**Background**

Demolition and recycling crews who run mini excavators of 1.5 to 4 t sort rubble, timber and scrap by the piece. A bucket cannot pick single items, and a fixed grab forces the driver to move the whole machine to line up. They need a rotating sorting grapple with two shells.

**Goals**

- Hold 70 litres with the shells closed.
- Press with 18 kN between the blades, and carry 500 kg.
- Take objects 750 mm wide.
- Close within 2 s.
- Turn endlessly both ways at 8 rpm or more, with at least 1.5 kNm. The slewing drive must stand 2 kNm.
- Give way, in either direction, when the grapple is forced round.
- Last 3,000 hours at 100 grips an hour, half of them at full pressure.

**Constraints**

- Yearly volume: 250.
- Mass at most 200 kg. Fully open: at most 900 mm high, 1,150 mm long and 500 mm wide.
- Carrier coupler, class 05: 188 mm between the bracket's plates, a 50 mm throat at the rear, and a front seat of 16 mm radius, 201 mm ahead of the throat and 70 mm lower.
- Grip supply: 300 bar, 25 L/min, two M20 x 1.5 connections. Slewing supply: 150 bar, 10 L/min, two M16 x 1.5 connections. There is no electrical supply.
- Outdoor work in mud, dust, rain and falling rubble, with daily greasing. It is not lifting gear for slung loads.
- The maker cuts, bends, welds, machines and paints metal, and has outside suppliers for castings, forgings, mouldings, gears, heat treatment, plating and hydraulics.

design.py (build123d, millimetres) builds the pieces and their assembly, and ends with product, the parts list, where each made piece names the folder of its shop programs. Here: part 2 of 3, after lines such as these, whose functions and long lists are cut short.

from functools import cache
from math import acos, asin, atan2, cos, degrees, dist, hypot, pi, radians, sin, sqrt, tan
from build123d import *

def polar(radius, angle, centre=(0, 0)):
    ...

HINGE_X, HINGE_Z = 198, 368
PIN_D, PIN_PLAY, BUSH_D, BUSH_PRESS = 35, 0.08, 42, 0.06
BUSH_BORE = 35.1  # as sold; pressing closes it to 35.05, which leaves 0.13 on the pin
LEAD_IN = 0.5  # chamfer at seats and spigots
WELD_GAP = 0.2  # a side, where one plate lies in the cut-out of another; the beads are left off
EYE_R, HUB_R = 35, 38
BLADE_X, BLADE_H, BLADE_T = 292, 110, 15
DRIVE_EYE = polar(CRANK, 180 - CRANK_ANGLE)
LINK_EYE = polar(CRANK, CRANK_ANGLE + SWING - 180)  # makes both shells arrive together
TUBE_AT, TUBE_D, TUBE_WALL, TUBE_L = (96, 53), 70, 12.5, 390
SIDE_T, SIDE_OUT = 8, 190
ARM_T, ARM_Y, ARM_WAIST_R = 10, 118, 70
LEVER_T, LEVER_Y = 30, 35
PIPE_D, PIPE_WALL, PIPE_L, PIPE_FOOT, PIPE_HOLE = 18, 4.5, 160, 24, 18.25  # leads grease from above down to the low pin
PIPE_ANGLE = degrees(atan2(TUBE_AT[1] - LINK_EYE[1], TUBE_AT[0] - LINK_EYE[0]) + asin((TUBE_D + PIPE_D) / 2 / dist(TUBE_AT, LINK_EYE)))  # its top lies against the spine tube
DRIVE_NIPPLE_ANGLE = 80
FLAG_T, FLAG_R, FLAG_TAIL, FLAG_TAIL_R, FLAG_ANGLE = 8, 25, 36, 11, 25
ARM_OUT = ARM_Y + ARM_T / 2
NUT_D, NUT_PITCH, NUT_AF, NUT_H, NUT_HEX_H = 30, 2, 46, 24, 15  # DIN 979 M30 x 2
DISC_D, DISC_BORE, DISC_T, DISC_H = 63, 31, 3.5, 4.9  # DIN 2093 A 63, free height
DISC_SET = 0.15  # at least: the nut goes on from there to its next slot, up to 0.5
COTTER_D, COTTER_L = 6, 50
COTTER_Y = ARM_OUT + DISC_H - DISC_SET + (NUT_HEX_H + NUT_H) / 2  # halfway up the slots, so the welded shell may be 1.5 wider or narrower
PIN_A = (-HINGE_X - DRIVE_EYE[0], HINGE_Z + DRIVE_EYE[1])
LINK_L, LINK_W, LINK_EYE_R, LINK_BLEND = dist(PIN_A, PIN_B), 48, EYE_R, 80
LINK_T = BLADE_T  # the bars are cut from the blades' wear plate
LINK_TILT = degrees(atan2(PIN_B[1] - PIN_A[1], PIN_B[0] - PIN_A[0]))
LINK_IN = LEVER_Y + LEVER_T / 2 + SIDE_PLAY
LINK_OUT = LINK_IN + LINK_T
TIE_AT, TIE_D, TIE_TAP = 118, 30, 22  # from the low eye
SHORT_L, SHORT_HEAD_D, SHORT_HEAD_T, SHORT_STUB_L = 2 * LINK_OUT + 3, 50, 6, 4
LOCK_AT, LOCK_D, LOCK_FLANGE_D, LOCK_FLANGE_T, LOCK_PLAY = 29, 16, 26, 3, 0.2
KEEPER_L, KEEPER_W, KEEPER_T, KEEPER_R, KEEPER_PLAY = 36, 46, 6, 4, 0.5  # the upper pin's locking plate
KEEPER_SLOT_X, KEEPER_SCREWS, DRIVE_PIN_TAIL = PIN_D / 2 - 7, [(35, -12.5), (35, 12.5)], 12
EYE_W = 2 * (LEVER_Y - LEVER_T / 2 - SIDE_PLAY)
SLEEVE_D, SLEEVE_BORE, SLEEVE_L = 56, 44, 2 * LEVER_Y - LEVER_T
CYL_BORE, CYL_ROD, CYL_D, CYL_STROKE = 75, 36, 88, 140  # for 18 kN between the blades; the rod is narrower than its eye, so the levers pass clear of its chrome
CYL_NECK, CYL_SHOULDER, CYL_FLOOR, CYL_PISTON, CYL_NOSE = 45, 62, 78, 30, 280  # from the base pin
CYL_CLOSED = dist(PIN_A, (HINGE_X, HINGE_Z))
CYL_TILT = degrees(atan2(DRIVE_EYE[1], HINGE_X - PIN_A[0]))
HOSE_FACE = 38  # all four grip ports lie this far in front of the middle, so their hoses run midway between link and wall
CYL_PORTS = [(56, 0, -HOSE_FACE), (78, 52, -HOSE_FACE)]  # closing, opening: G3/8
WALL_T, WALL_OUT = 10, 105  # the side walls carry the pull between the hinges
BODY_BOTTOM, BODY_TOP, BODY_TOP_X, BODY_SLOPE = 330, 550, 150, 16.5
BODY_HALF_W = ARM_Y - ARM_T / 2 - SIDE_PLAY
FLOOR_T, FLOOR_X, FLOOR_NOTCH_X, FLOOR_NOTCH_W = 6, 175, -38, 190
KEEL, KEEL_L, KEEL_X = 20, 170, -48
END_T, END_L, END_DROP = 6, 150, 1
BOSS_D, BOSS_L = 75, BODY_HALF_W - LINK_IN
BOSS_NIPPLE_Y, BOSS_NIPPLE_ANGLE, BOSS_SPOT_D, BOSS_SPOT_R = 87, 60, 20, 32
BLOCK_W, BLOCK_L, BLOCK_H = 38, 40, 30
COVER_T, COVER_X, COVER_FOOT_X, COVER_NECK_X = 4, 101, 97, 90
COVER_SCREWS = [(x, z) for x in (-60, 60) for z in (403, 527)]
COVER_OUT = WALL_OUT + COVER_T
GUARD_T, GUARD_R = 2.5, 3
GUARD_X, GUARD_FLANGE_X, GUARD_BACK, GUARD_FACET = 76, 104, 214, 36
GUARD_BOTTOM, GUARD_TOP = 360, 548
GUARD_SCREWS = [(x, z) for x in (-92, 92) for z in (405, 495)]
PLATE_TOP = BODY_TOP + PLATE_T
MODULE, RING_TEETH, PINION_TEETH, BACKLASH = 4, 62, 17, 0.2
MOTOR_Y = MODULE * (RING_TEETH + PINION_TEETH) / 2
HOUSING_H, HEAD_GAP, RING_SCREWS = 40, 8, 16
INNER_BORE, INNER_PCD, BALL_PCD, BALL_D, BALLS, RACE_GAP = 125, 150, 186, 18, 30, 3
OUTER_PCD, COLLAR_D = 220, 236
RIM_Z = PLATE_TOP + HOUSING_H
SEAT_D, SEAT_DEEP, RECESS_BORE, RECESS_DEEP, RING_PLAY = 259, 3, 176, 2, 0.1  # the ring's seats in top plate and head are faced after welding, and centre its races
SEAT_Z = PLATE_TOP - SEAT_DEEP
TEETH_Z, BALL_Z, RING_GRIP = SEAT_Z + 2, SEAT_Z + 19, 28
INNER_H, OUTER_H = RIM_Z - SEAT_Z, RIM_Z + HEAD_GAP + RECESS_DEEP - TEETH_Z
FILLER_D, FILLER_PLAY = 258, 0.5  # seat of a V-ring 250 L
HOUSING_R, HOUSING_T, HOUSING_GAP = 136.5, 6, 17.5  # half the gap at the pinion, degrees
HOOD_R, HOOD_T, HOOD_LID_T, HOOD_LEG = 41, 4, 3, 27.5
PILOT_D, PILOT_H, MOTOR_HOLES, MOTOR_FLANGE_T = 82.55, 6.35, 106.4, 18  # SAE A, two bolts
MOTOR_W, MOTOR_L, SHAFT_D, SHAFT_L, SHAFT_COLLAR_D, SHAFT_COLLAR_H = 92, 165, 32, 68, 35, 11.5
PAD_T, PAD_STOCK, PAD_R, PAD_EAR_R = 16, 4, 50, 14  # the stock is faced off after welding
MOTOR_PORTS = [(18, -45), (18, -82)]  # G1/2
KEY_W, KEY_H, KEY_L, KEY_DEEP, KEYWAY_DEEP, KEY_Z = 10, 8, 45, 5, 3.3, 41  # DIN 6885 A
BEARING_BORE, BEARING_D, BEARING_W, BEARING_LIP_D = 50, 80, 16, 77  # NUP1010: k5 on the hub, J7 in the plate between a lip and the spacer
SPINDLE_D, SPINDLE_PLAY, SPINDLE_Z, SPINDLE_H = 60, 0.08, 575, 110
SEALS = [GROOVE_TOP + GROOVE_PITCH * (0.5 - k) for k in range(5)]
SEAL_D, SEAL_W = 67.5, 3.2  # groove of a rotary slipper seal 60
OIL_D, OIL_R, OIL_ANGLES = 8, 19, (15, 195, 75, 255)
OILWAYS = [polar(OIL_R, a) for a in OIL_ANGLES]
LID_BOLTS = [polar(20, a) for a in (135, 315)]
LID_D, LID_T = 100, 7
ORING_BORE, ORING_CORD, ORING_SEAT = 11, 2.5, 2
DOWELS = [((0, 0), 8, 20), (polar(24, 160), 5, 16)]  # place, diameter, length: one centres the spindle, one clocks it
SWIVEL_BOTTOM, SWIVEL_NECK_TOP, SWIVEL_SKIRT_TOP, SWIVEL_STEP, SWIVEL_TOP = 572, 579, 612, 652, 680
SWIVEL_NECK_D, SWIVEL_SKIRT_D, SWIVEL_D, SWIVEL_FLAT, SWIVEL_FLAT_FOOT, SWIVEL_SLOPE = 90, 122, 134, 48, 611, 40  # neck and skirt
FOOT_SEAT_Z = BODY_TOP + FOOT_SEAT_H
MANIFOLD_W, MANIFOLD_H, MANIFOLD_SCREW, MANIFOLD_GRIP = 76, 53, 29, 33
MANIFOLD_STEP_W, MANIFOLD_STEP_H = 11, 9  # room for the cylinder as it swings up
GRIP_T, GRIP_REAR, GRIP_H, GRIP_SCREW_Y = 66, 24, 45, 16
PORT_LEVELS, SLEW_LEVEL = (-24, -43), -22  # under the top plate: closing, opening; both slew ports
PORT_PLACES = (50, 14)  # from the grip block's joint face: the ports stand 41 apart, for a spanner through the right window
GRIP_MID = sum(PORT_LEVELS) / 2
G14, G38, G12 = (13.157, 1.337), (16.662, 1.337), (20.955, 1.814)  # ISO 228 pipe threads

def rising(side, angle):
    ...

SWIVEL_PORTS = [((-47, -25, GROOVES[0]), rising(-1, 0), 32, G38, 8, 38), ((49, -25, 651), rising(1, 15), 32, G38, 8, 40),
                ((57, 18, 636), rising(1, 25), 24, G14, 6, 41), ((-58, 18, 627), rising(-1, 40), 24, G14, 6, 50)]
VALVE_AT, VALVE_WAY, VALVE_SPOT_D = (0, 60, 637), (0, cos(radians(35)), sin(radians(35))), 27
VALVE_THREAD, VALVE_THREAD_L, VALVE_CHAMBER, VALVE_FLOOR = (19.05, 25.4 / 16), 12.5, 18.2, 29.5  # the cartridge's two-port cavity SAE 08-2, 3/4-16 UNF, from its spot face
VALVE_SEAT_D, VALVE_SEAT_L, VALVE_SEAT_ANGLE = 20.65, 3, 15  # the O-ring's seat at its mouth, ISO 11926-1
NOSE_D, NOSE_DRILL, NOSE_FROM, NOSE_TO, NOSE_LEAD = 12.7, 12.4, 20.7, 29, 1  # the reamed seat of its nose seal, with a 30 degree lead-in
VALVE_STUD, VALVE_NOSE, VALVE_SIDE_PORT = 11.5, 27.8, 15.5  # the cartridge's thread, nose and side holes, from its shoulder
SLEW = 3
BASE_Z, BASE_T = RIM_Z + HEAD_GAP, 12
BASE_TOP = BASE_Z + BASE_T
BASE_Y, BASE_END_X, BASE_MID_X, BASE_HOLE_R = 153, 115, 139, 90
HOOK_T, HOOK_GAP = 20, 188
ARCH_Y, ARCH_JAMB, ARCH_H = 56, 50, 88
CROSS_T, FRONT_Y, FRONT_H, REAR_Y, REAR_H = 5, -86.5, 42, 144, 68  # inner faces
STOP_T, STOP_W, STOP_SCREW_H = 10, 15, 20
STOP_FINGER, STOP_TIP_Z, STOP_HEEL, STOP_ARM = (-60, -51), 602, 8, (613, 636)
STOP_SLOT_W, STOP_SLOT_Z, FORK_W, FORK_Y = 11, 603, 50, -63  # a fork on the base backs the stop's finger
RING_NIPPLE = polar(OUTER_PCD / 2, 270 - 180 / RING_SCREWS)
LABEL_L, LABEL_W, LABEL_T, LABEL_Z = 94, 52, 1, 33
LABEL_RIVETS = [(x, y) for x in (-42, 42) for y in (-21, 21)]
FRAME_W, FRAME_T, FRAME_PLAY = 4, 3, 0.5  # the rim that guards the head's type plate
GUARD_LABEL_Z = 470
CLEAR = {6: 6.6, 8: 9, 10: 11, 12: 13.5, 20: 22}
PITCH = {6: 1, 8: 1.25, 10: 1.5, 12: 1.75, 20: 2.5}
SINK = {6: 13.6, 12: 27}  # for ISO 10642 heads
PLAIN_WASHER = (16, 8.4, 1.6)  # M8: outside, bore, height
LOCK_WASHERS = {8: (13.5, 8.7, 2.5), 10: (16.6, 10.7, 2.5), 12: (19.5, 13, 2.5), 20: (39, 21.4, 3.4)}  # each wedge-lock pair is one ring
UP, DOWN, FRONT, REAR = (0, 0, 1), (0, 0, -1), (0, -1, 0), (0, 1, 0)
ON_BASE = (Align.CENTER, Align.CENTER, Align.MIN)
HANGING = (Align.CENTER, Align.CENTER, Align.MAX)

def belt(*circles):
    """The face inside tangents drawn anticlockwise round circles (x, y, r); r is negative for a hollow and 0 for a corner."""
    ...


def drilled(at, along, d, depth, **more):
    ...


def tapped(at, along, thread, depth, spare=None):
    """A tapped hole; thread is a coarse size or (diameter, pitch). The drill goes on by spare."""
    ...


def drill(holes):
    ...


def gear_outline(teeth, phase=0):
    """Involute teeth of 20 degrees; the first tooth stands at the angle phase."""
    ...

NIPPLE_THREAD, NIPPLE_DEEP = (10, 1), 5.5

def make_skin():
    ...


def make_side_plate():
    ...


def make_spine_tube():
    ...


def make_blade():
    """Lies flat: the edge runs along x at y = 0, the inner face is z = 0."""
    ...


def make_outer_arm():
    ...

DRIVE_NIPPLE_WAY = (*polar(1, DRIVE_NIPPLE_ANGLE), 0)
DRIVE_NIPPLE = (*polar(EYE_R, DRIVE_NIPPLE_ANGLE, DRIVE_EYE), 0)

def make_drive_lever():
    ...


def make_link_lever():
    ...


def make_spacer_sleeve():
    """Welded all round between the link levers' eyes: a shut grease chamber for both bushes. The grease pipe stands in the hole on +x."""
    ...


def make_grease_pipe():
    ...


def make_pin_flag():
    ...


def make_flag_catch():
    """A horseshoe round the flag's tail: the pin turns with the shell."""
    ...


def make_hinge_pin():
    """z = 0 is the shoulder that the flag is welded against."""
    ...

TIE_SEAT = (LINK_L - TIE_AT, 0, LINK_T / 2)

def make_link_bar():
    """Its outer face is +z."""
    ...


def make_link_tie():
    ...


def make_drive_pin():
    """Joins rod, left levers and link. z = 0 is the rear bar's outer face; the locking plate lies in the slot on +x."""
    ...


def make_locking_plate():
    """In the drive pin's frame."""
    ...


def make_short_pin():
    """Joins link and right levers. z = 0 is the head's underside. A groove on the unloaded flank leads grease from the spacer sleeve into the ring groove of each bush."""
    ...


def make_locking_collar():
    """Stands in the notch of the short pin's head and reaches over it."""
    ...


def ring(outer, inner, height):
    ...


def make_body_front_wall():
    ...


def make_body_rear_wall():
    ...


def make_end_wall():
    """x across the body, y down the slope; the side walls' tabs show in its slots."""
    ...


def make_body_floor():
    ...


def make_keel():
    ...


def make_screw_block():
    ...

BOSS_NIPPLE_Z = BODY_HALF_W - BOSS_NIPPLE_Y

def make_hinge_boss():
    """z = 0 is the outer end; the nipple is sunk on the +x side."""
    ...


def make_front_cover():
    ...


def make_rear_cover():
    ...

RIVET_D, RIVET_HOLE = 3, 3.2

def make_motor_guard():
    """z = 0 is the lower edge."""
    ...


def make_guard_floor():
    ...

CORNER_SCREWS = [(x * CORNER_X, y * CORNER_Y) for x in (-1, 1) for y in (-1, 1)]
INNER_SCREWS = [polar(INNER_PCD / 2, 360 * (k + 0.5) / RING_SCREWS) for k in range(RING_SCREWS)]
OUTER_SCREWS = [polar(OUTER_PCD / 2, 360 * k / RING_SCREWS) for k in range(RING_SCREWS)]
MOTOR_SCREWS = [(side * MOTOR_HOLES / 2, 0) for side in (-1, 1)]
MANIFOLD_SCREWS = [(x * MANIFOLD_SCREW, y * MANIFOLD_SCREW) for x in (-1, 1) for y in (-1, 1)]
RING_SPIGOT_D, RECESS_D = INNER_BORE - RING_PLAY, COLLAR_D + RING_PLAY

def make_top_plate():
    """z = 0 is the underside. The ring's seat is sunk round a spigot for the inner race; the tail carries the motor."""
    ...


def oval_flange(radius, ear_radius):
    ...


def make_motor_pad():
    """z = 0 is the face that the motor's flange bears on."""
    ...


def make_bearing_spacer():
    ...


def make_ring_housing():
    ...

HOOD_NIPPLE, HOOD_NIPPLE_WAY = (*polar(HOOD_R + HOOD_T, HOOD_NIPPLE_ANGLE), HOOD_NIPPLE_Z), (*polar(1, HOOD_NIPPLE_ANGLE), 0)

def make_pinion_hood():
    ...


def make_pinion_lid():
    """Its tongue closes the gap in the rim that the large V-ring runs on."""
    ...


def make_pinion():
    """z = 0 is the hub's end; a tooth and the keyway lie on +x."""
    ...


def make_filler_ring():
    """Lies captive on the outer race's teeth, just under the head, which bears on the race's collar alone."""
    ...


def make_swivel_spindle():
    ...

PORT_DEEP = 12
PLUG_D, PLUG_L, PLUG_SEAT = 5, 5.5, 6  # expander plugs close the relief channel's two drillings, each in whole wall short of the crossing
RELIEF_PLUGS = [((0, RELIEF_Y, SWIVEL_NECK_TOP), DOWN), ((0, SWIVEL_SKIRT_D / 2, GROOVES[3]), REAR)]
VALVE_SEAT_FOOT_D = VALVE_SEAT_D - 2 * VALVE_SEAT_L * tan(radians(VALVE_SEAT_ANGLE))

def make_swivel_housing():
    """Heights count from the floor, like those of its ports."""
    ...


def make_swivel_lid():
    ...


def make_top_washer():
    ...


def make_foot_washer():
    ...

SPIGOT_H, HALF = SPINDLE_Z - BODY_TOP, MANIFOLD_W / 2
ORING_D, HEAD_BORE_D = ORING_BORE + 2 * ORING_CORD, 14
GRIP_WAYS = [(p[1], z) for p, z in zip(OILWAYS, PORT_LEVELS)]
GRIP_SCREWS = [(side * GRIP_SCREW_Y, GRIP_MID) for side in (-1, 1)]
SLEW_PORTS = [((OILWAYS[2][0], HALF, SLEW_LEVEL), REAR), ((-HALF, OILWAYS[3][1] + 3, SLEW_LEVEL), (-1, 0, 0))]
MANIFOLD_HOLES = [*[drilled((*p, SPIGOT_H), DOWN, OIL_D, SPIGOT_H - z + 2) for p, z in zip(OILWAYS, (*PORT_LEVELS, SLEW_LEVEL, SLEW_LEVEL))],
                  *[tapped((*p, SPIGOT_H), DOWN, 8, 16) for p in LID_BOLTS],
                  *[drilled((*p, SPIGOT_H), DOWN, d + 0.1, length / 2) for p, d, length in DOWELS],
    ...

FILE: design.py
def make_transfer_block():
    """z = 0 bears on the top plate's underside."""
    with BuildPart() as part:
        Box(MANIFOLD_W, MANIFOLD_W, MANIFOLD_H, align=HANGING)
        Cylinder((SPINDLE_D - SPINDLE_PLAY) / 2, SPIGOT_H, align=ON_BASE)
        chamfer(part.edges().group_by(Axis.Z)[-1], LEAD_IN)
        with Locations(*[(*p, SPIGOT_H) for p in OILWAYS]):
            Cylinder(ORING_D / 2, ORING_SEAT, align=HANGING, mode=Mode.SUBTRACT)
        with Locations(*[Plane((*p, -MANIFOLD_H), z_dir=DOWN) for p in MANIFOLD_SCREWS]):
            CounterBoreHole(CLEAR[8] / 2, HEAD_BORE_D / 2, MANIFOLD_H - MANIFOLD_GRIP, MANIFOLD_H)
        with Locations((-HALF, 0, -MANIFOLD_H)):
            Box(2 * MANIFOLD_STEP_W, MANIFOLD_W, 2 * MANIFOLD_STEP_H, mode=Mode.SUBTRACT)
        drill(MANIFOLD_HOLES)
    return part.part


# The grip block's z runs out from its joint face along the body's x, its x along the body's y.
GRIP_PORTS = [(-HOSE_FACE, z - GRIP_MID, place) for z, place in zip(PORT_LEVELS, PORT_PLACES)]
GRIP_HOLES = [*[drilled((y, z - GRIP_MID, 0), UP, OIL_D, place + 3) for (y, z), place in zip(GRIP_WAYS, PORT_PLACES)],
              *[tapped(at, (1, 0, 0), G38, PORT_DEEP, spare=2.5) for at in GRIP_PORTS],
              *[drilled(at, (1, 0, 0), 6, round(HOSE_FACE + y)) for at, (y, _) in zip(GRIP_PORTS, GRIP_WAYS)]]


def make_grip_block():
    with BuildPart() as part:
        with Locations(((GRIP_REAR - HOSE_FACE) / 2, 0)):
            Box(HOSE_FACE + GRIP_REAR, GRIP_H, GRIP_T, align=ON_BASE)
        with Locations(*[(y, z - GRIP_MID) for y, z in GRIP_WAYS]):
            Cylinder(ORING_D / 2, ORING_SEAT, align=ON_BASE, mode=Mode.SUBTRACT)
        with Locations(*[(y, 0) for y, _ in GRIP_SCREWS]):
            Hole(CLEAR[8] / 2)
        drill(GRIP_HOLES)
    return part.part


# ================================================================ head
BASE_HOLES = [tapped((*RING_NIPPLE, BASE_T / 2), DOWN, NIPPLE_THREAD, BASE_T + 4)]


def make_head_base():
    with BuildPart() as part:
        with BuildSketch():
            with BuildLine():
                for side in (-1, 1):
                    ThreePointArc((side * BASE_END_X, -BASE_Y), (side * BASE_MID_X, 0), (side * BASE_END_X, BASE_Y))
                    Line((-BASE_END_X, side * BASE_Y), (BASE_END_X, side * BASE_Y))
            make_face()
            with Locations(*OUTER_SCREWS):
                Circle(CLEAR[10] / 2, mode=Mode.SUBTRACT)
        extrude(amount=BASE_T / 2, both=True)
        with BuildSketch():
            Circle(BASE_HOLE_R)
            with Locations((0, FRONT_Y)):
                Rectangle(2 * BASE_HOLE_R, BASE_HOLE_R, align=(Align.CENTER, Align.MAX), mode=Mode.SUBTRACT)
                Rectangle(FORK_W, FORK_Y - FRONT_Y, align=(Align.CENTER, Align.MIN), mode=Mode.SUBTRACT)
            with Locations((0, FRONT_Y + STOP_HEEL - WELD_GAP)):
                Rectangle(STOP_T + 2 * WELD_GAP, BASE_HOLE_R, align=(Align.CENTER, Align.MIN))  # takes the swivel stop
        extrude(amount=BASE_T, both=True, mode=Mode.SUBTRACT)
        with BuildSketch(Plane.XY.offset(-BASE_T / 2)):  # seats and centres the outer race
            Circle(RECESS_D / 2)
            Circle(RECESS_BORE / 2, mode=Mode.SUBTRACT)
        extrude(amount=RECESS_DEEP, mode=Mode.SUBTRACT)
        drill(BASE_HOLES)
    return part.part


# Class 05 hook outline, x to the rear and y above the base: crown, horn, throat, hump, front pin's seat, nose for the wedge.
# The horn ends 3 below the throat's top, and so keeps the coupler's pin until the wedge is in.
HOOK_OUTLINE = [(-BASE_Y, 0, 0), (BASE_Y, 0, 0), (113, 148, 40), (80, 164, 12), (100, 130, -25), (19, -35, 146), (-76, 70, 6), (-101, 60, -16), (-143, 78, 6), (-168, 54, 8), (-186, 23, 4)]


def make_hook_plate():
    with BuildPart() as part:
        with BuildSketch():
            add(belt(*HOOK_OUTLINE))
            with BuildLine():  # the arch lets the supply hoses and the ring screws in, and is the lifting eye
                Polyline((-ARCH_Y, ARCH_JAMB), (-ARCH_Y, -1), (ARCH_Y, -1), (ARCH_Y, ARCH_JAMB))
                ThreePointArc((ARCH_Y, ARCH_JAMB), (0, ARCH_H), (-ARCH_Y, ARCH_JAMB))
            make_face(mode=Mode.SUBTRACT)
        extrude(amount=HOOK_T / 2, both=True)
    return part.part


def make_front_cross_wall():
    with BuildPart() as part:
        Box(HOOK_GAP, FRONT_H, CROSS_T, align=(Align.CENTER, Align.MIN, Align.CENTER))
        with Locations((0, STOP_SCREW_H, CROSS_T / 2)):
            CounterSinkHole(CLEAR[6] / 2, SINK[6] / 2, counter_sink_angle=90)
    return part.part


REAR_RIVETS = [(x, LABEL_Z + y) for x, y in LABEL_RIVETS]


def make_rear_cross_wall():
    with BuildPart() as part:
        Box(HOOK_GAP, REAR_H, CROSS_T, align=(Align.CENTER, Align.MIN, Align.CENTER))
        with Locations(*REAR_RIVETS):
            Hole(RIVET_HOLE / 2)
    return part.part


STOP_HOLES = [tapped((FRONT_Y, BASE_TOP + STOP_SCREW_H, 0), (1, 0, 0), 6, STOP_W + 2)]


def make_swivel_stop():
    """x to the rear, y above the floor. It drops into the base's fork and lifts out again; its finger holds the swivel's housing against turning, without side load."""
    (front, rear), (low, high), heel, top = STOP_FINGER, STOP_ARM, FRONT_Y + STOP_HEEL, BASE_TOP + FRONT_H
    with BuildPart() as part:
        with BuildSketch():
            Polygon((FRONT_Y, BASE_TOP), (heel, BASE_TOP), (heel, low + 2), (heel + 2, low), (front, low), (front, STOP_TIP_Z + 1), (front + 1, STOP_TIP_Z), (rear - 1, STOP_TIP_Z), (rear, STOP_TIP_Z + 1),
                    (rear, high), (FRONT_Y + STOP_W, high), (FRONT_Y + STOP_W, top), (FRONT_Y, top), align=None)
        extrude(amount=STOP_T / 2, both=True)
        drill(STOP_HOLES)
    return part.part


def make_type_plate():
    with BuildPart() as part:
        with BuildSketch():
            RectangleRounded(LABEL_L, LABEL_W, 3)
            with Locations(*LABEL_RIVETS):
                Circle(RIVET_HOLE / 2, mode=Mode.SUBTRACT)
        extrude(amount=LABEL_T / 2, both=True)
    return part.part


def make_type_plate_frame():
    with BuildPart() as part:
        with BuildSketch():
            for rim, mode in ((FRAME_PLAY + FRAME_W, Mode.ADD), (FRAME_PLAY, Mode.SUBTRACT)):
                RectangleRounded(LABEL_L + 2 * rim, LABEL_W + 2 * rim, 3 + rim, mode=mode)
        extrude(amount=FRAME_T / 2, both=True)
    return part.part


# ================================================================ bought units: their outsides and mounting faces
OUTER_RELIEF = 8


def make_inner_race():
    """With its row of balls."""
    with BuildPart() as part:
        Cylinder((BALL_PCD - RACE_GAP) / 2, INNER_H, align=ON_BASE)
        Hole(INNER_BORE / 2)
        with Locations((0, 0, BALL_Z - SEAT_Z)):
            Torus(BALL_PCD / 2, BALL_D / 2 - 0.5, mode=Mode.SUBTRACT)
            with PolarLocations(BALL_PCD / 2, BALLS):
                Sphere(BALL_D / 2)
        with Locations(*[(*p, INNER_H) for p in INNER_SCREWS]):
            CounterBoreHole(CLEAR[10] / 2, 8.5, INNER_H - RING_GRIP)
    return part.part


def make_outer_race():
    with BuildPart() as part:
        extrude(gear_outline(RING_TEETH, 90 - SLEW + 180 / RING_TEETH), amount=RIM_Z - FILLER_PLAY - TEETH_Z, dir=UP)
        Cylinder(COLLAR_D / 2, OUTER_H, align=ON_BASE)
        Hole((BALL_PCD + RACE_GAP) / 2)
        with Locations((0, 0, BALL_Z - TEETH_Z)):
            Torus(BALL_PCD / 2, BALL_D / 2 + 0.05, mode=Mode.SUBTRACT)
        with Locations(*[(*p, OUTER_H) for p in OUTER_SCREWS]):
            CounterBoreHole(10 / 2, CLEAR[10] / 2, OUTER_RELIEF)  # M10, relieved for the screws' plain shanks
        (x, y), inward = RING_NIPPLE, BALL_PCD / OUTER_PCD - 1
        drill([drilled((x, y, OUTER_H), (x * inward, y * inward, BALL_Z - TEETH_Z - OUTER_H), 4, 32)])  # grease to the raceway
    return part.part


def make_v_ring(seat, radial, height):
    """It is stretched onto its seat, and its lip is pressed back to z = 0."""
    r, free, lip = seat / 2, seat / 2 - 1, -height / 8  # as sold its bore is a tenth under the seat
    with BuildPart() as part:
        with BuildSketch(Plane.XZ):
            Polygon((free, 0.15 * height), (r + 1, 0.15 * height), (r + radial - 2, lip), (r + radial, lip), (r + 2.5, 0.35 * height), (r + radial, 0.4 * height), (r + radial, 0.75 * height), (r + radial / 2, height), (free, height), align=None)
        revolve(axis=Axis.Z)
    return part.part


def make_swivel_seal():
    """Drawn as sold: groove and spindle squeeze it by an eighth."""
    with BuildPart() as part:
        with BuildSketch(Plane.XZ):
            with Locations(((SEAL_D + SPINDLE_D) / 4, 0)):  # slipper ring and energiser as one
                RectangleRounded(4.35, 2.4, 0.8)
        revolve(axis=Axis.Z)
    return part.part


THRUST_COLLAR = ((0, 0, -15), 22, 6)  # middle, radius, height: keeps the shaft in the motor


def make_motor():
    """z = 0 is the flange's face; the ports face -y."""
    with BuildPart() as part:
        extrude(oval_flange(MOTOR_W / 2, 13), amount=MOTOR_FLANGE_T, dir=DOWN)
        Cylinder(PILOT_D / 2 - 0.03, PILOT_H, align=ON_BASE)
        Cylinder(41, MOTOR_L - 7, align=HANGING)
        for z, length in ((-27, 63), (-92, 44), (-138, 20)):  # valve housing, gerotor, end cover
            with BuildSketch(Plane.XY.offset(z)):
                RectangleRounded(MOTOR_W - 6, MOTOR_W, 12 if z > -50 else 32)
            extrude(amount=-length)
        with BuildSketch(Plane.XY.offset(7 - MOTOR_L)):
            with PolarLocations(32, 7):
                RegularPolygon(6.5, 6, major_radius=False)
        extrude(amount=-7)
        with Locations(*MOTOR_SCREWS):
            Hole(CLEAR[12] / 2)
        with Locations((0, 0, PILOT_H)):
            Cylinder(32, 1.5, align=HANGING, mode=Mode.SUBTRACT)
            Cylinder(SHAFT_COLLAR_D / 2 + 0.03, 44, align=HANGING, mode=Mode.SUBTRACT)
        with Locations(THRUST_COLLAR[0]):
            Cylinder(THRUST_COLLAR[1] + 0.1, THRUST_COLLAR[2] + 0.2, mode=Mode.SUBTRACT)
        drill([tapped((x, -MOTOR_W / 2, z), REAR, G12, 15) for x, z in MOTOR_PORTS] + [tapped((0, 0, 7 - MOTOR_L), UP, G14, 14)])
    return part.part


def make_motor_shaft():
    with BuildPart() as part:
        Cylinder(SHAFT_D / 2, SHAFT_L, align=ON_BASE)
        chamfer(part.edges().group_by(Axis.Z)[-1], 1)
        with Locations((0, 0, SHAFT_COLLAR_H)):
            Cylinder(SHAFT_COLLAR_D / 2, 49, align=HANGING)
        with Locations(THRUST_COLLAR[0]):
            Cylinder(*THRUST_COLLAR[1:])
        with BuildSketch(Plane.YZ.offset(SHAFT_D / 2 - KEY_DEEP)):
            with Locations((0, KEY_Z)):
                SlotOverall(KEY_L, KEY_W, rotation=90)
        extrude(amount=KEY_H, mode=Mode.SUBTRACT)
    return part.part


def make_key():
    with BuildPart() as part:
        with BuildSketch():
            SlotOverall(KEY_L, KEY_W)
        extrude(amount=KEY_H)
    return part.part


def cylinder_eye(x, nipple_angle):
    """A bushed eye with its nipple's hole; the pin lies along z."""
    with BuildPart() as part:
        with Locations((x, 0)):
            Cylinder(EYE_R, EYE_W)
            Hole(PIN_D / 2)
        drill([tapped((*polar(EYE_R, nipple_angle, (x, 0)), 0), (*polar(-1, nipple_angle), 0), NIPPLE_THREAD, 8, spare=12)])
    return part.part


BASE_NIPPLE_ANGLE, ROD_NIPPLE_ANGLE = 115 - CYL_TILT, 45


def make_cylinder_barrel():
    """The base pin is the origin, x runs to the rod, y up. A pipe on the barrel feeds the rod's side."""
    pipe = polar(CYL_D / 2 + 4, -40)
    with BuildPart() as part:
        with BuildSketch():
            Polygon((EYE_R - 5, 0), (EYE_R - 5, EYE_W / 2 - 1), (CYL_NECK, EYE_W / 2), (CYL_SHOULDER, CYL_D / 2), (CYL_NOSE, CYL_D / 2), (CYL_NOSE, 0), align=None)
        revolve(axis=Axis.X)
        add(cylinder_eye(0, BASE_NIPPLE_ANGLE))
        (x0, y0, z0), (x1, y1, z1) = CYL_PORTS
        with Locations((x0, y0, z0)):
            Cylinder(12.5, 22, align=ON_BASE)
            Box(28, CYL_D, 10, align=HANGING, mode=Mode.SUBTRACT)
        with Locations((x1, y1 - 5, z1)):
            Box(30, 38, 30, align=ON_BASE)
        with Locations(Plane((x1, *pipe), z_dir=(1, 0, 0))):
            Cylinder(6, CYL_NOSE - x1 - 30, align=ON_BASE)
        with Locations(Plane.YZ.offset(CYL_FLOOR)):
            Cylinder(CYL_BORE / 2, CYL_PISTON + CYL_STROKE, align=ON_BASE, mode=Mode.SUBTRACT)
            Cylinder(CYL_ROD / 2 + 0.05, CYL_NOSE, align=ON_BASE, mode=Mode.SUBTRACT)
        drill([tapped(at, UP, G38, PORT_DEEP + 1, spare=2) for at in CYL_PORTS])
    return part.part


def make_cylinder_rod():
    """Retracted, in the barrel's frame; the piston has its seal between two guide rings."""
    with BuildPart() as part:
        with BuildSketch():
            Polygon((CYL_FLOOR, 0), (CYL_FLOOR, CYL_BORE / 2 - 0.05), (CYL_FLOOR + CYL_PISTON, CYL_BORE / 2 - 0.05), (CYL_FLOOR + CYL_PISTON, CYL_ROD / 2),
                    (CYL_CLOSED - EYE_R + 7, CYL_ROD / 2), (CYL_CLOSED - EYE_R + 7, 0), align=None)
            with Locations(*[(CYL_FLOOR + CYL_PISTON * k / 3, CYL_BORE / 2) for k in (1, 2)]):
                Rectangle(2, 2, mode=Mode.SUBTRACT)
        revolve(axis=Axis.X)
        add(cylinder_eye(CYL_CLOSED, ROD_NIPPLE_ANGLE))
    return part.part


def make_bush(length, hole_z):
    """Grease comes through the hole on +x into a groove inside."""
    with BuildPart() as part:
        Cylinder((BUSH_D + BUSH_PRESS) / 2, length, align=ON_BASE)
        Hole(BUSH_BORE / 2)
        chamfer(part.edges().filter_by(GeomType.CIRCLE), 0.5)
        with Locations((0, 0, hole_z)):
            Cylinder(PIN_D / 2 + 1, 5, mode=Mode.SUBTRACT)
        drill([drilled((0, 0, hole_z), (1, 0, 0), 4, BUSH_D)])
    return part.part


def hex_stack(*steps, bore=0):
    """Round and hexagonal steps (size, from, to, hexagon) along z, for fittings and valves."""
    with BuildPart() as part:
        for size, low, high, hexagon in steps:
            with BuildSketch(Plane.XY.offset(low)):
                RegularPolygon(size / 2, 6, major_radius=False) if hexagon else Circle(size / 2)
            extrude(amount=high - low)
        if bore:
            Hole(bore / 2)
    return part.part


FITTING_HEX, FITTING_STUD, NUT_RIM, NUT_L = 9, 11, 11, 16
ELBOW_RISE, ELBOW_R, GRIP_FERRULE, SLEW_FERRULE = 32, 12, 46, 40

def make_fitting(port, af, stud, bore):
    """Straight stud fitting with a 24 degree cone, ISO 8434-1; z = 0 bears on the port's face."""
    return hex_stack((port[0], 1 - PORT_DEEP, 0, False), (af - 0.5, 0, 1.5, False), (af, 1.5, FITTING_HEX, True), (stud, FITTING_HEX, FITTING_HEX + FITTING_STUD, False), bore=bore)


def make_blanking_cap(af, stud, rim):
    """Union nut with its plug, in the fitting's frame."""
    with BuildPart() as part:
        add(hex_stack((af, rim, rim + NUT_L, True), (stud - 7, rim + NUT_L, rim + NUT_L + 4, False)))
        Cylinder(stud / 2, FITTING_HEX + FITTING_STUD, align=ON_BASE, mode=Mode.SUBTRACT)
    return part.part


def make_hose_end(af, stud, ferrule, reach):
    """Union nut, 90 degree tube and crimped ferrule, in the fitting's frame; the hose leaves along +x."""
    top, seat = NUT_RIM + ELBOW_RISE, FITTING_HEX + FITTING_STUD
    with BuildPart() as part:
        add(hex_stack((af, NUT_RIM, NUT_RIM + NUT_L, True)))
        with Locations(Plane((ELBOW_R + 4, 0, top), z_dir=(1, 0, 0))):
            Cylinder(ferrule / 2, reach - ELBOW_R - 4, align=ON_BASE)
        with BuildLine(Plane.XZ) as way:
            FilletPolyline((0, seat), (0, top), (reach, top), radius=ELBOW_R)
        for d, mode in ((stud - 7, Mode.ADD), (stud - 11, Mode.SUBTRACT)):
            with BuildSketch(Plane.XY.offset(seat)):
                Circle(d / 2)
            sweep(path=way.line, mode=mode)
        Cylinder(stud / 2, seat, align=ON_BASE, mode=Mode.SUBTRACT)
    return part.part


def make_relief_valve():
    """Bi-directional, shut: pressure at the nose or at the side holes opens it to the other. The band on its nose and the cone under its shoulder are O-rings as squeezed."""
    nose = [(NOSE_D - 0.1, -VALVE_NOSE, -VALVE_STUD, False), (NOSE_D, 1.5 - VALVE_NOSE, 6 - VALVE_NOSE, False), (VALVE_THREAD[0], -VALVE_STUD, 0, False)]
    with BuildPart() as part:
        add(hex_stack(*nose, (22, 0, 16, True), (25, 16, 42, False), (19, 42, 50, True), (14, 50, 58, True), (10, 58, 67, False)))
        Cone(VALVE_SEAT_FOOT_D / 2, VALVE_SEAT_D / 2, VALVE_SEAT_L, align=HANGING)
        drill([drilled((0, 0, -VALVE_NOSE), UP, 6, 7), *[drilled((*polar(NOSE_D / 2, a), -VALVE_SIDE_PORT), (*polar(-1, a), 0), 4, 2) for a in range(0, 360, 90)]])
    return part.part


def make_nipple(angled=False):
    """DIN 71412 A or C, M10 x 1; the angled head points to +x."""
    body, root, foot = (14, Plane((0, 0, 9), x_dir=DOWN, z_dir=(1, 0, 0)), 5.5) if angled else (3, Plane.XY.offset(3), 0)
    with BuildPart() as part:
        Cylinder(NIPPLE_THREAD[0] / 2, NIPPLE_DEEP, align=HANGING)
        chamfer(part.edges().group_by(Axis.Z)[0], 0.6)
        with BuildSketch():
            RegularPolygon(11 / 2, 6, major_radius=False, rotation=30)
        extrude(amount=body)
        with BuildSketch(Plane(root.origin, x_dir=root.x_dir, z_dir=FRONT)):
            Polygon((0, 0), (3, 0), *[(r, foot + z) for r, z in ((3, 0), (2.45, 1.4), (2.45, 2.8), (3.25, 3.8), (3.25, 4.9), (1.6, 7.5), (0, 7.5))][not angled:], align=None)
        revolve(axis=Axis(root.origin, root.z_dir))
        with Locations(root.offset(foot + 7.5)):
            Cylinder(1, 1, mode=Mode.SUBTRACT)
            with Locations((0, 0, -0.9)):
                Sphere(0.9)  # the ball that closes it
        with Locations((0, 0, -NIPPLE_DEEP)):
            Cylinder(1.25, NIPPLE_DEEP + root.origin.Z, align=ON_BASE, mode=Mode.SUBTRACT)
    return part.part


def make_nipple_cap():
    """In the straight nipple's frame, with the loop of its strap on +x."""
    with BuildPart() as part:
        with Locations((0, 0, 4)):
            Cylinder(6, 11, align=ON_BASE)
        fillet(part.edges().group_by(Axis.Z)[-1], 3)
        with BuildSketch(Plane.XZ):
            with Locations((7, 9.5)):
                SlotOverall(10, 8)
                SlotOverall(7.5, 5.5, mode=Mode.SUBTRACT)
        extrude(amount=2, both=True)
        Cylinder(3.22, 10.5, align=ON_BASE, mode=Mode.SUBTRACT)
    return part.part


def make_castle_nut():
    with BuildPart() as part:
        add(hex_stack((NUT_AF, 0, NUT_HEX_H, True), (42, NUT_HEX_H, NUT_H, False), bore=NUT_D))
        with Locations((0, 0, NUT_HEX_H)), PolarLocations(NUT_D / 2 + 3, 6):
            Box(16, 7, NUT_H, align=ON_BASE, mode=Mode.SUBTRACT)
    return part.part


def make_disc_spring():
    """As fitted, DISC_SET lower than it is free."""
    top = DISC_H - DISC_SET
    with BuildPart() as part:
        with BuildSketch(Plane.XZ):
            Polygon((DISC_D / 2, 0), (DISC_D / 2, DISC_T), (DISC_BORE / 2, top), (DISC_BORE / 2, top - DISC_T), align=None)
        revolve(axis=Axis.Z)
    return part.part


def make_spring_pin():
    with BuildPart() as part:
        Cylinder(COTTER_D / 2 + 0.04, COTTER_L)  # 6.5 as sold; it closes in the hole
        Hole(COTTER_D / 2 - 1.2)
        Box(COTTER_D, 0.7, COTTER_L, align=(Align.MIN, Align.CENTER, Align.CENTER), mode=Mode.SUBTRACT)
    return part.part


def socket(af, z, depth):
    with BuildSketch(Plane.XY.offset(z)) as sketch:
        RegularPolygon(af / 2, 6, major_radius=False)
    extrude(sketch.sketch, amount=-depth, mode=Mode.SUBTRACT)


@cache
def make_cap_screw(d, length):
    """ISO 4762."""
    head, key = {8: (13, 6), 10: (16, 8), 12: (18, 10), 20: (30, 17)}[d]
    with BuildPart() as part:
        Cylinder(head / 2, d, align=ON_BASE)
        chamfer(part.edges().group_by(Axis.Z)[-1], d / 10)
        Cylinder(d / 2, length, align=HANGING)
        socket(key, d, 0.55 * d)
    return part.part


@cache
def make_button_screw(length):
    """ISO 7380 M10: the low head passes the end wall's window."""
    with BuildPart() as part:
        with BuildSketch(Plane.XZ):
            with BuildLine():
                Polyline((3.5, 5.5), (0, 5.5), (0, -length), (5, -length), (5, 0), (8.75, 0), (8.75, 0.8))
                RadiusArc((8.75, 0.8), (3.5, 5.5), -10)
            make_face()
        revolve(axis=Axis.Z)
        socket(6, 5.5, 3.5)
    return part.part


@cache
def make_hex_bolt(length):
    """ISO 4017 M8."""
    return hex_stack((8, -length, 0, False), (13, 0, 5.3, True))


@cache
def make_countersunk_screw(d, length):
    """ISO 10642."""
    with BuildPart() as part:
        Cone(d / 2, 1.12 * d, 0.62 * d, align=HANGING)
        Cylinder(d / 2, length, align=HANGING)
        socket(2 * d / 3, 0, 0.4 * d)
    return part.part


def make_channel_plug():
    """As set: its ball has spread the sleeve into the wall. z = 0 is the hole's mouth."""
    with BuildPart() as part:
        with Locations((0, 0, PLUG_L - PLUG_SEAT)):
            Cylinder(PLUG_D / 2, PLUG_L, align=HANGING)
            Cylinder(PLUG_D / 2 - 0.9, 2.5, align=HANGING, mode=Mode.SUBTRACT)
            with Locations((0, 0, -PLUG_D / 2)):
                Sphere(PLUG_D / 2 - 0.5)
    return part.part


def make_drain_plug():
    with BuildPart() as part:
        add(hex_stack((G14[0], -12, 0, False), (18, 0, 3, False)))
        socket(6, 3, 7)
    return part.part


def make_o_ring():
    with BuildPart() as part:
        Torus((ORING_BORE + ORING_CORD) / 2, ORING_CORD / 2)
    return part.part


def make_dowel(d, length):
    with BuildPart() as part:
        Cylinder(d / 2, length, align=ON_BASE)
        chamfer(part.edges().filter_by(GeomType.CIRCLE), 0.6)
    return part.part


def make_rivet(grip):
    with BuildPart() as part:
        with BuildSketch(Plane.XZ):
            with BuildLine():
                Polyline((2.6, 0), (RIVET_D / 2, 0), (RIVET_D / 2, -grip), (2.6, -grip))
                RadiusArc((2.6, -grip), (0, -grip - 1.8), 2.8)
                Line((0, -grip - 1.8), (0, 1.8))
                RadiusArc((0, 1.8), (2.6, 0), 2.8)
            make_face()
        revolve(axis=Axis.Z)
    return part.part


# ================================================================ places
def at(point, z_dir=UP, x_dir=None):
    return Location(Plane(point, x_dir=x_dir, z_dir=z_dir))


def upright(x, y, z, turn=0):
    """A plate that is drawn as seen from the front, turned anticlockwise in its plane."""
    return at((x, y, z), FRONT, (1, 0, 0)) * Rot(0, 0, turn)


HEAD = Rot(0, 0, SLEW)
RIGHT = upright(HINGE_X, 0, HINGE_Z)
LEFT = Rot(0, 0, 180) * RIGHT
SHELLS = (LEFT, RIGHT)
SIDES = (-1, 1)
CYLINDER = at((HINGE_X, 0, HINGE_Z), REAR, (-cos(radians(CYL_TILT)), 0, sin(radians(CYL_TILT))))
LINK = upright(PIN_A[0], 0, PIN_A[1], LINK_TILT)
MOTOR = Pos(0, MOTOR_Y, BODY_TOP - PAD_T)
SHAFT = MOTOR * Rot(0, 0, -90)
PINION = SHAFT * Pos(0, 0, PAD_T)
HOOD = Pos(0, MOTOR_Y, PLATE_TOP)
SLEEVE = RIGHT * Pos(*LINK_EYE) * Rot(0, 0, PIPE_ANGLE)
PIPE = SLEEVE * at((PIPE_FOOT + PIPE_L / 2, 0, 0), (1, 0, 0), REAR)
MANIFOLD = Pos(0, 0, BODY_TOP)
GRIP_BLOCK = at((HALF, 0, BODY_TOP + GRIP_MID), (1, 0, 0), REAR)
HINGE_PINS = [at((side * HINGE_X, -ARM_OUT, HINGE_Z), REAR, rising(side, FLAG_ANGLE)) for side in SIDES]
BOSSES = [at((side * HINGE_X, end * BODY_HALF_W, HINGE_Z), (0, -end, 0), rising(side, BOSS_NIPPLE_ANGLE)) for side in SIDES for end in SIDES]
DRIVE_PIN, SHORT_PIN = LINK * Pos(0, 0, -LINK_OUT), LINK * Pos(LINK_L, 0, -LINK_OUT) * Rot(0, 0, 180)
LINK_BARS = [LINK * Rot(turn, 0, 0) * Pos(0, 0, LINK_IN + LINK_T / 2) for turn in (180, 0)]
LOCK = SHORT_PIN * at((LOCK_AT, 0, 0), DOWN)
# Where lock washers and their screws bear.
LOCK_SEAT = LOCK * Pos(0, 0, SHORT_HEAD_T + LOCK_PLAY + LOCK_FLANGE_T)
KEEPER_SEATS = [DRIVE_PIN * at((*p, -KEEPER_T), DOWN) for p in KEEPER_SCREWS]
MOTOR_SEATS = [MOTOR * at((*p, -MOTOR_FLANGE_T), DOWN) for p in MOTOR_SCREWS]
ROTATOR_SEATS = [Pos(*p, PLATE_TOP) for p in CORNER_SCREWS]
END_WALLS = [turn * at((BODY_TOP_X, 0, BODY_TOP), rising(1, BODY_SLOPE), FRONT) * Pos(0, END_DROP, END_T / 2) for turn in (Rot(0, 0, 180), Rot(0, 0, 0))]
NIPPLES = [*[boss * at((BOSS_SPOT_R, 0, BOSS_NIPPLE_Z), (1, 0, 0), UP) for boss in BOSSES],
           *[LEFT * Pos(0, 0, side * LEVER_Y) * at(DRIVE_NIPPLE, DRIVE_NIPPLE_WAY, UP) for side in SIDES],
           PIPE * Pos(0, 0, PIPE_L / 2),
           *[CYLINDER * at((*polar(EYE_R, a, (x, 0)), 0), (*polar(1, a), 0), UP) for x, a in ((0, BASE_NIPPLE_ANGLE), (CYL_CLOSED, ROD_NIPPLE_ANGLE))],
           HOOD * at(HOOD_NIPPLE, HOOD_NIPPLE_WAY, UP)]
ANGLED_NIPPLE = HEAD * Pos(*RING_NIPPLE, BASE_TOP) * Rot(0, 0, -90)
SUPPLY_PORTS = [HEAD * at(point, way, REAR) for point, way, *_ in SWIVEL_PORTS]
LABELS = [HEAD * upright(0, REAR_Y + CROSS_T + LABEL_T / 2, BASE_TOP + LABEL_Z), upright(0, GUARD_BACK + LABEL_T / 2, GUARD_LABEL_Z, 90)]
COVER_BOLTS = [at((x, side * COVER_OUT, z), (0, side, 0)) for side in SIDES for x, z in COVER_SCREWS]
GUARD_BOLTS = [at((x, COVER_OUT + GUARD_T, z), REAR) for x, z in GUARD_SCREWS]
# Each port's x is the way that its hose leaves. Grip: closing and opening on the block, then closing and opening on the cylinder.
GRIP_HOSE_PORTS = [*[GRIP_BLOCK * at(p, (-1, 0, 0), (0, *polar(1, a))) for p, a in zip(GRIP_PORTS, (-84, -82))],
                   *[CYLINDER * at(p, DOWN, (*polar(1, a), 0)) for p, a in zip(CYL_PORTS, (-24.5, -40))]]
SLEW_HOSE_PORTS = [MANIFOLD * at(p, way, leave) for (p, way), leave in zip(SLEW_PORTS, (rising(1, -10), REAR))]
MOTOR_HOSE_PORTS = [MOTOR * at((x, -MOTOR_W / 2, z), FRONT, leave) for (x, z), leave in zip(MOTOR_PORTS, (rising(1, -59), rising(-1, 37.5)))]

if __name__ == "__main__":
    hook_plate, side_plate, outer_arm, skin, tube, blade = make_hook_plate(), make_side_plate(), make_outer_arm(), make_skin(), make_spine_tube(), make_blade()
    drive_lever, flag, catch, hinge_pin, link_bar, rear_cover = make_drive_lever(), make_pin_flag(), make_flag_catch(), make_hinge_pin(), make_link_bar(), make_rear_cover()
    end_wall, screw_block, boss, label, link_lever = make_end_wall(), make_screw_block(), make_hinge_boss(), make_type_plate(), make_link_lever()
    long_bush, short_bush = make_bush(BOSS_L - 1, BOSS_NIPPLE_Z - 0.5), make_bush(LEVER_T, LEVER_T / 2)
    nipple, cap, o_ring, plug = make_nipple(), make_nipple_cap(), make_o_ring(), make_channel_plug()
    disc, nut, cotter, seal = make_disc_spring(), make_castle_nut(), make_spring_pin(), make_swivel_seal()
    washer, lock_washer, on_washer = ring(*PLAIN_WASHER), {d: ring(*sizes) for d, sizes in LOCK_WASHERS.items()}, {d: Pos(0, 0, sizes[2]) for d, sizes in LOCK_WASHERS.items()}
    dowels = [Pos(*p, SPINDLE_Z - length / 2) * make_dowel(d, length) for p, d, length in DOWELS]
    long_rivet, short_rivet = make_rivet(CROSS_T + LABEL_T), make_rivet(GUARD_T + LABEL_T)
    supply_fitting, grip_fitting, slew_fitting, motor_fitting = make_fitting(G38, 22, 20, 8), make_fitting(G38, 22, 18, 8), make_fitting(G14, 19, 16, 7), make_fitting(G12, 27, 16, 7)
    grip_cap, slew_cap, grip_end, slew_end = make_blanking_cap(24, 20, 14), make_blanking_cap(19, 16, NUT_RIM), make_hose_end(22, 18, 19, GRIP_FERRULE), make_hose_end(19, 16, 17, SLEW_FERRULE)

    assembly = Compound(children=[
        HEAD * Pos(0, 0, BASE_Z + BASE_T / 2) * make_head_base(),  # Head base-1
        *[HEAD * at((side * (HOOK_GAP + HOOK_T) / 2, 0, BASE_TOP), (1, 0, 0), REAR) * hook_plate for side in SIDES],  # Hook plate
        HEAD * upright(0, FRONT_Y - CROSS_T / 2, BASE_TOP) * make_front_cross_wall(),  # Front cross wall-1
        HEAD * upright(0, REAR_Y + CROSS_T / 2, BASE_TOP) * make_rear_cross_wall(),  # Rear cross wall-1
        HEAD * at((0, 0, 0), (1, 0, 0), REAR) * make_swivel_stop(),  # Swivel stop-1
        HEAD * at((0, FRONT_Y - CROSS_T, BASE_TOP + STOP_SCREW_H), FRONT) * make_countersunk_screw(6, 20),  # Stop screw-1
        *[HEAD * Pos(*p, BASE_TOP) * make_cap_screw(10, 50) for p in OUTER_SCREWS],  # Head screw
        ANGLED_NIPPLE * make_nipple(angled=True),  # Angled nipple-1
        HEAD * upright(0, REAR_Y + CROSS_T + FRAME_T / 2, BASE_TOP + LABEL_Z) * make_type_plate_frame(),  # Type plate frame-1
        *[place * label for place in LABELS],  # Type plate
        *[LABELS[0] * at((*p, -LABEL_T / 2), DOWN) * long_rivet for p in LABEL_RIVETS],  # Long rivet
        *[LABELS[1] * at((*p, -LABEL_T / 2), DOWN) * short_rivet for p in LABEL_RIVETS],  # Short rivet
        HEAD * Pos(0, 0, TEETH_Z) * make_outer_race(),  # Outer race-1
        Pos(0, 0, SEAT_Z) * make_inner_race(),  # Inner race-1
        *[Pos(*p, SEAT_Z + RING_GRIP) * make_cap_screw(10, 45) for p in INNER_SCREWS],  # Ring screw
        Pos(0, 0, RIM_Z - FILLER_PLAY) * make_filler_ring(),  # Filler ring-1
        Pos(0, 0, RIM_Z) * make_v_ring(FILLER_D, 6.5, HEAD_GAP),  # Large V-ring-1
        Pos(0, 0, PLATE_TOP) * make_v_ring(SWIVEL_NECK_D, 6, SWIVEL_NECK_TOP - PLATE_TOP),  # Small V-ring-1
        HEAD * make_swivel_housing(),  # Swivel housing-1
        *[Pos(0, 0, z) * seal for z in SEALS],  # Swivel seal
        *[place * supply_fitting for place in SUPPLY_PORTS[:2]],  # Supply fitting
        *[place * grip_cap for place in SUPPLY_PORTS[:2]],  # Grip blanking cap
        *[place * slew_fitting for place in SUPPLY_PORTS[2:] + SLEW_HOSE_PORTS],  # Slew fitting
        *[place * slew_cap for place in SUPPLY_PORTS[2:]],  # Slew blanking cap
        HEAD * at(VALVE_AT, VALVE_WAY, (1, 0, 0)) * make_relief_valve(),  # Relief valve-1
        *[HEAD * at(point, way) * plug for point, way in RELIEF_PLUGS],  # Channel plug
        Pos(0, 0, SPINDLE_Z) * make_swivel_spindle(),  # Swivel spindle-1
        Pos(0, 0, SPINDLE_Z + SPINDLE_H) * make_swivel_lid(),  # Swivel lid-1
        *[Pos(*p, SPINDLE_Z + SPINDLE_H + LID_T) * make_hex_bolt(130) for p in LID_BOLTS],  # Lid bolt
        Pos(0, 0, SWIVEL_TOP) * make_top_washer(),  # Top thrust washer-1
        Pos(0, 0, FOOT_SEAT_Z) * make_foot_washer(),  # Foot thrust washer-1
        dowels[0],  # Spindle dowel-1
        dowels[1],  # Clocking dowel-1
        MANIFOLD * make_transfer_block(),  # Transfer block-1
        *[MANIFOLD * at((*p, -MANIFOLD_GRIP), DOWN) * make_cap_screw(8, 45) for p in MANIFOLD_SCREWS],  # Transfer block screw
        GRIP_BLOCK * make_grip_block(),  # Grip block-1
        *[GRIP_BLOCK * Pos(y, 0, GRIP_T) * make_cap_screw(8, 80) for y, _ in GRIP_SCREWS],  # Grip block screw
        *[Pos(*p, SPINDLE_Z - ORING_SEAT / 2) * o_ring for p in OILWAYS],  # O-ring
        *[GRIP_BLOCK * Pos(y, z - GRIP_MID, ORING_SEAT / 2) * o_ring for y, z in GRIP_WAYS],  # O-ring
        *[place * grip_fitting for place in GRIP_HOSE_PORTS],  # Grip fitting
        *[place * grip_end for place in GRIP_HOSE_PORTS],  # Grip hose end
        *[place * motor_fitting for place in MOTOR_HOSE_PORTS],  # Motor fitting
        *[place * slew_end for place in SLEW_HOSE_PORTS + MOTOR_HOSE_PORTS],  # Slew hose end
        Pos(0, 0, BODY_TOP) * make_top_plate(),  # Top plate-1
        Pos(0, 0, PLATE_TOP) * Rot(0, 0, 90 + HOUSING_GAP) * make_ring_housing(),  # Ring housing-1
        HOOD * make_pinion_hood(),  # Pinion hood-1
        Pos(0, 0, RIM_Z - HOOD_LID_T / 2) * make_pinion_lid(),  # Pinion lid-1
        MOTOR * make_motor_pad(),  # Motor pad-1
        MOTOR * make_motor(),  # Motor-1
        SHAFT * make_motor_shaft(),  # Motor shaft-1
        SHAFT * at((SHAFT_D / 2 - KEY_DEEP, 0, KEY_Z), (1, 0, 0), UP) * make_key(),  # Key-1
        PINION * make_pinion(),  # Pinion-1
        PINION * ring(BEARING_D, 65.1, BEARING_W),  # Bearing outer ring-1
        PINION * ring(65, BEARING_BORE, BEARING_W),  # Bearing inner ring-1
        MOTOR * Pos(0, 0, PILOT_H) * make_bearing_spacer(),  # Bearing spacer-1
        MOTOR * at((0, 0, 7 - MOTOR_L), DOWN) * make_drain_plug(),  # Drain plug-1
        *[seat * lock_washer[12] for seat in MOTOR_SEATS],  # Motor washer
        *[seat * on_washer[12] * make_cap_screw(12, 35) for seat in MOTOR_SEATS],  # Motor screw
        *[seat * lock_washer[20] for seat in ROTATOR_SEATS],  # Rotator washer
        *[seat * on_washer[20] * make_cap_screw(20, 50) for seat in ROTATOR_SEATS],  # Rotator screw
        upright(0, WALL_T / 2 - WALL_OUT, 0) * make_body_front_wall(),  # Body front wall-1
        upright(0, WALL_OUT - WALL_T / 2, 0) * make_body_rear_wall(),  # Body rear wall-1
        *[place * end_wall for place in END_WALLS],  # End wall
        Pos(0, 0, BODY_BOTTOM - FLOOR_T / 2) * make_body_floor(),  # Body floor-1
        Pos(KEEL_X, 0, BODY_BOTTOM - FLOOR_T - KEEL / 2) * make_keel(),  # Keel-1
        *[Pos(*p, BODY_TOP - BLOCK_H / 2) * screw_block for p in CORNER_SCREWS],  # Screw block
        *[place * boss for place in BOSSES],  # Hinge boss
        *[place * Pos(0, 0, 0.5) * long_bush for place in BOSSES],  # Long bush
        upright(0, -WALL_OUT - COVER_T / 2, 0) * make_front_cover(),  # Front cover-1
        *[upright(0, WALL_OUT + COVER_T / 2, 0) * Rot(0, turn, 0) * rear_cover for turn in (180, 0)],  # Rear cover
        Pos(0, 0, GUARD_BOTTOM) * make_motor_guard(),  # Motor guard-1
        Pos(0, 0, GUARD_BOTTOM + GUARD_T) * make_guard_floor(),  # Guard floor-1
        *[place * washer for place in COVER_BOLTS + GUARD_BOLTS],  # Cover washer
        *[place * Pos(0, 0, PLAIN_WASHER[2]) * make_hex_bolt(16) for place in COVER_BOLTS + GUARD_BOLTS],  # Cover bolt
        *[shell * Pos(*TUBE_AT) * tube for shell in SHELLS],  # Spine tube
        *[shell * skin for shell in SHELLS],  # Skin
        *[shell * Pos(0, 0, side * (SIDE_OUT - SIDE_T / 2)) * side_plate for shell in SHELLS for side in SIDES],  # Side plate
        *[shell * at((BLADE_X, -HINGE_Z, 0), (1, 0, 0), DOWN) * blade for shell in SHELLS],  # Blade
        *[shell * Pos(0, 0, side * ARM_Y) * outer_arm for shell in SHELLS for side in SIDES],  # Outer arm
        *[LEFT * Pos(0, 0, side * LEVER_Y) * drive_lever for side in SIDES],  # Drive lever
        *[RIGHT * Pos(0, 0, side * LEVER_Y) * link_lever for side in SIDES],  # Link lever
        SLEEVE * Pos(0, 0, -SLEEVE_L / 2) * make_spacer_sleeve(),  # Spacer sleeve-1
        PIPE * make_grease_pipe(),  # Grease pipe-1
        *[LEFT * Pos(*DRIVE_EYE, side * LEVER_Y - LEVER_T / 2) * Rot(0, 0, DRIVE_NIPPLE_ANGLE) * short_bush for side in SIDES],  # Short bush
        *[RIGHT * Pos(*LINK_EYE, side * LEVER_Y - LEVER_T / 2) * Rot(0, 0, 90) * short_bush for side in SIDES],  # Short bush
        *[place * Pos(FLAG_TAIL, 0, -FLAG_T / 2) * catch for place in HINGE_PINS],  # Flag catch
        *[place * hinge_pin for place in HINGE_PINS],  # Hinge pin
        *[place * Pos(0, 0, -FLAG_T / 2) * flag for place in HINGE_PINS],  # Pin flag
        *[place * Pos(0, 0, 2 * ARM_OUT) * disc for place in HINGE_PINS],  # Disc spring
        *[place * Pos(0, 0, 2 * ARM_OUT + DISC_H - DISC_SET) * nut for place in HINGE_PINS],  # Castle nut
        *[place * at((0, 0, ARM_OUT + COTTER_Y), (1, 0, 0)) * cotter for place in HINGE_PINS],  # Spring pin
        *[place * link_bar for place in LINK_BARS],  # Link bar
        LINK * Pos(LINK_L - TIE_AT, 0) * make_link_tie(),  # Link tie-1
        *[place * Pos(TIE_SEAT) * make_countersunk_screw(12, 30) for place in LINK_BARS],  # Tie screw
        DRIVE_PIN * make_drive_pin(),  # Drive pin-1
        DRIVE_PIN * make_locking_plate(),  # Locking plate-1
        *[seat * lock_washer[10] for seat in KEEPER_SEATS],  # Locking plate washer
        *[seat * on_washer[10] * make_button_screw(20) for seat in KEEPER_SEATS],  # Locking plate screw
        SHORT_PIN * make_short_pin(),  # Short pin-1
        LOCK * make_locking_collar(),  # Locking collar-1

        LOCK_SEAT * lock_washer[8],  # Locking washer-1
        LOCK_SEAT * on_washer[8] * make_hex_bolt(20),  # Locking bolt-1
        CYLINDER * make_cylinder_barrel(),  # Cylinder barrel-1
        CYLINDER * make_cylinder_rod(),  # Cylinder rod-1
        *[place * nipple for place in NIPPLES],  # Grease nipple
        *[place * cap for place in [*NIPPLES, ANGLED_NIPPLE * at((2.5, 0, 9), (1, 0, 0), REAR)]],  # Nipple cap
    ])

    # ============================================================ product
    def each(name, first, last=None):
        return [f"{name}-{k}" for k in (range(1, first + 1) if last is None else range(first, last + 1))]

    def spot(place, x=0, y=0, z=0):
        return [round(v, 2) for v in (place * Pos(x, y, z)).position]

    def way(place, x=0, y=0, z=0):
        return [round(v, 5) for v in (place * Pos(x, y, z)).position - place.position]

    def thread(male, size, start, end):
        d, pitch = size if isinstance(size, tuple) else (size, PITCH[size])
        return {"male": male, "d": d, "pitch": pitch, "from": list(start), "to": list(end)}

    def threads(holes):
        return [thread(False, (h["tap"], h["pitch"]), h["at"], [a + h["tap_depth"] * v for a, v in zip(h["at"], h["along"])]) for h in holes if "tap" in h]

    def made(name, material, finish, **more):
        return {name: {"folder": name.lower().replace(" ", "_"), "material": material, "finish": finish, **more}}

    def unit(name, bought, finish, material="steel", **more):
        return {name: {"bought": bought, "material": material, "finish": finish, **more}}

    def fitting(name, bought, port, stud, grams):
        return unit(name, bought, ZINC, grams=grams, threads=[thread(True, port, (0, 0, 0), (0, 0, 1 - PORT_DEEP)), thread(True, (stud, 1.5), (0, 0, FITTING_HEX), (0, 0, FITTING_HEX + FITTING_STUD))])

    def union(name, bought, stud, grams, rim=NUT_RIM):
        return unit(name, bought, ZINC, grams=grams, threads=[thread(False, (stud, 1.5), (0, 0, rim), (0, 0, FITTING_HEX + FITTING_STUD))])

    def hose_end(body, port, reach):
        return [body, spot(port, reach, 0, NUT_RIM + ELBOW_RISE), way(port, 1)]

    def hose(d, first, bend, last):
        """It leaves its first end, follows the bend and enters its last end."""
        points = [["body", [round(v, 2) for v in bend @ (k / 6)], [round(v, 5) for v in bend % (k / 6)]] for k in range(7)]
        return {"d": d, "finish": "black rubber", "through": [first, *[p for p in points if dist(p[1], first[1]) > d], [last[0], last[1], [-v for v in last[2]]]]}

    def looped(d, first, last, radius):
        """One bend of that radius joins two ends that point the same way."""
        (a, out), (b, other) = [(Vector(end[1]), Vector(end[2])) for end in (first, last)]
        across = Vector(REAR) * (1 if out.cross(b - a).Y > 0 else -1)
        in_a, in_b = across.cross(out), other.cross(across)
        start = a + out * ((radius - (a + in_a * radius - b).dot(in_b)) / out.dot(in_b))
        centre = start + in_a * radius
        shift = Vector(0, b.Y - a.Y, 0)
        return hose(d, first, Edge.make_three_point_arc(start, centre + (out + other).normalized() * radius + shift / 2, centre - in_b * radius + shift), last)

    def cornered(d, first, last, radius):
        """A bend of that radius turns a little past the square, and the hose eases back into its last end."""
        (a, out), (b, other) = [(Vector(end[1]), Vector(end[2])) for end in (first, last)]
        past = acos((1 + (b - a).dot(out) / radius) / 2)
        return hose(d, first, Edge.make_tangent_arc(a, out, a + out * radius * cos(past) - other * radius * (1 + sin(past))), last)

    def screwed(place, travel, *names):
        return {"put": list(names), "from": way(place, z=1), "travel": travel}

    def put(names, direction, travel):
        return {"put": names, "from": list(direction), "travel": travel}

    def shell_pieces(k):
        return [f"Spine tube-{k}", f"Skin-{k}", f"Blade-{k}", f"Flag catch-{k}", *each("Side plate", 2 * k - 1, 2 * k), *each("Outer arm", 2 * k - 1, 2 * k), *each("Short bush", 2 * k - 1, 2 * k),
                f"Hinge pin-{k}", f"Pin flag-{k}", f"Disc spring-{k}", f"Castle nut-{k}", f"Spring pin-{k}"]

    def greased(*numbers):
        return [f"{name}-{k}" for k in numbers for name in ("Grease nipple", "Nipple cap")]

    def nipple_steps(*numbers):
        return [screwed(NIPPLES[k - 1], 20, f"{name}-{k}") for k in numbers for name in ("Grease nipple", "Nipple cap")]
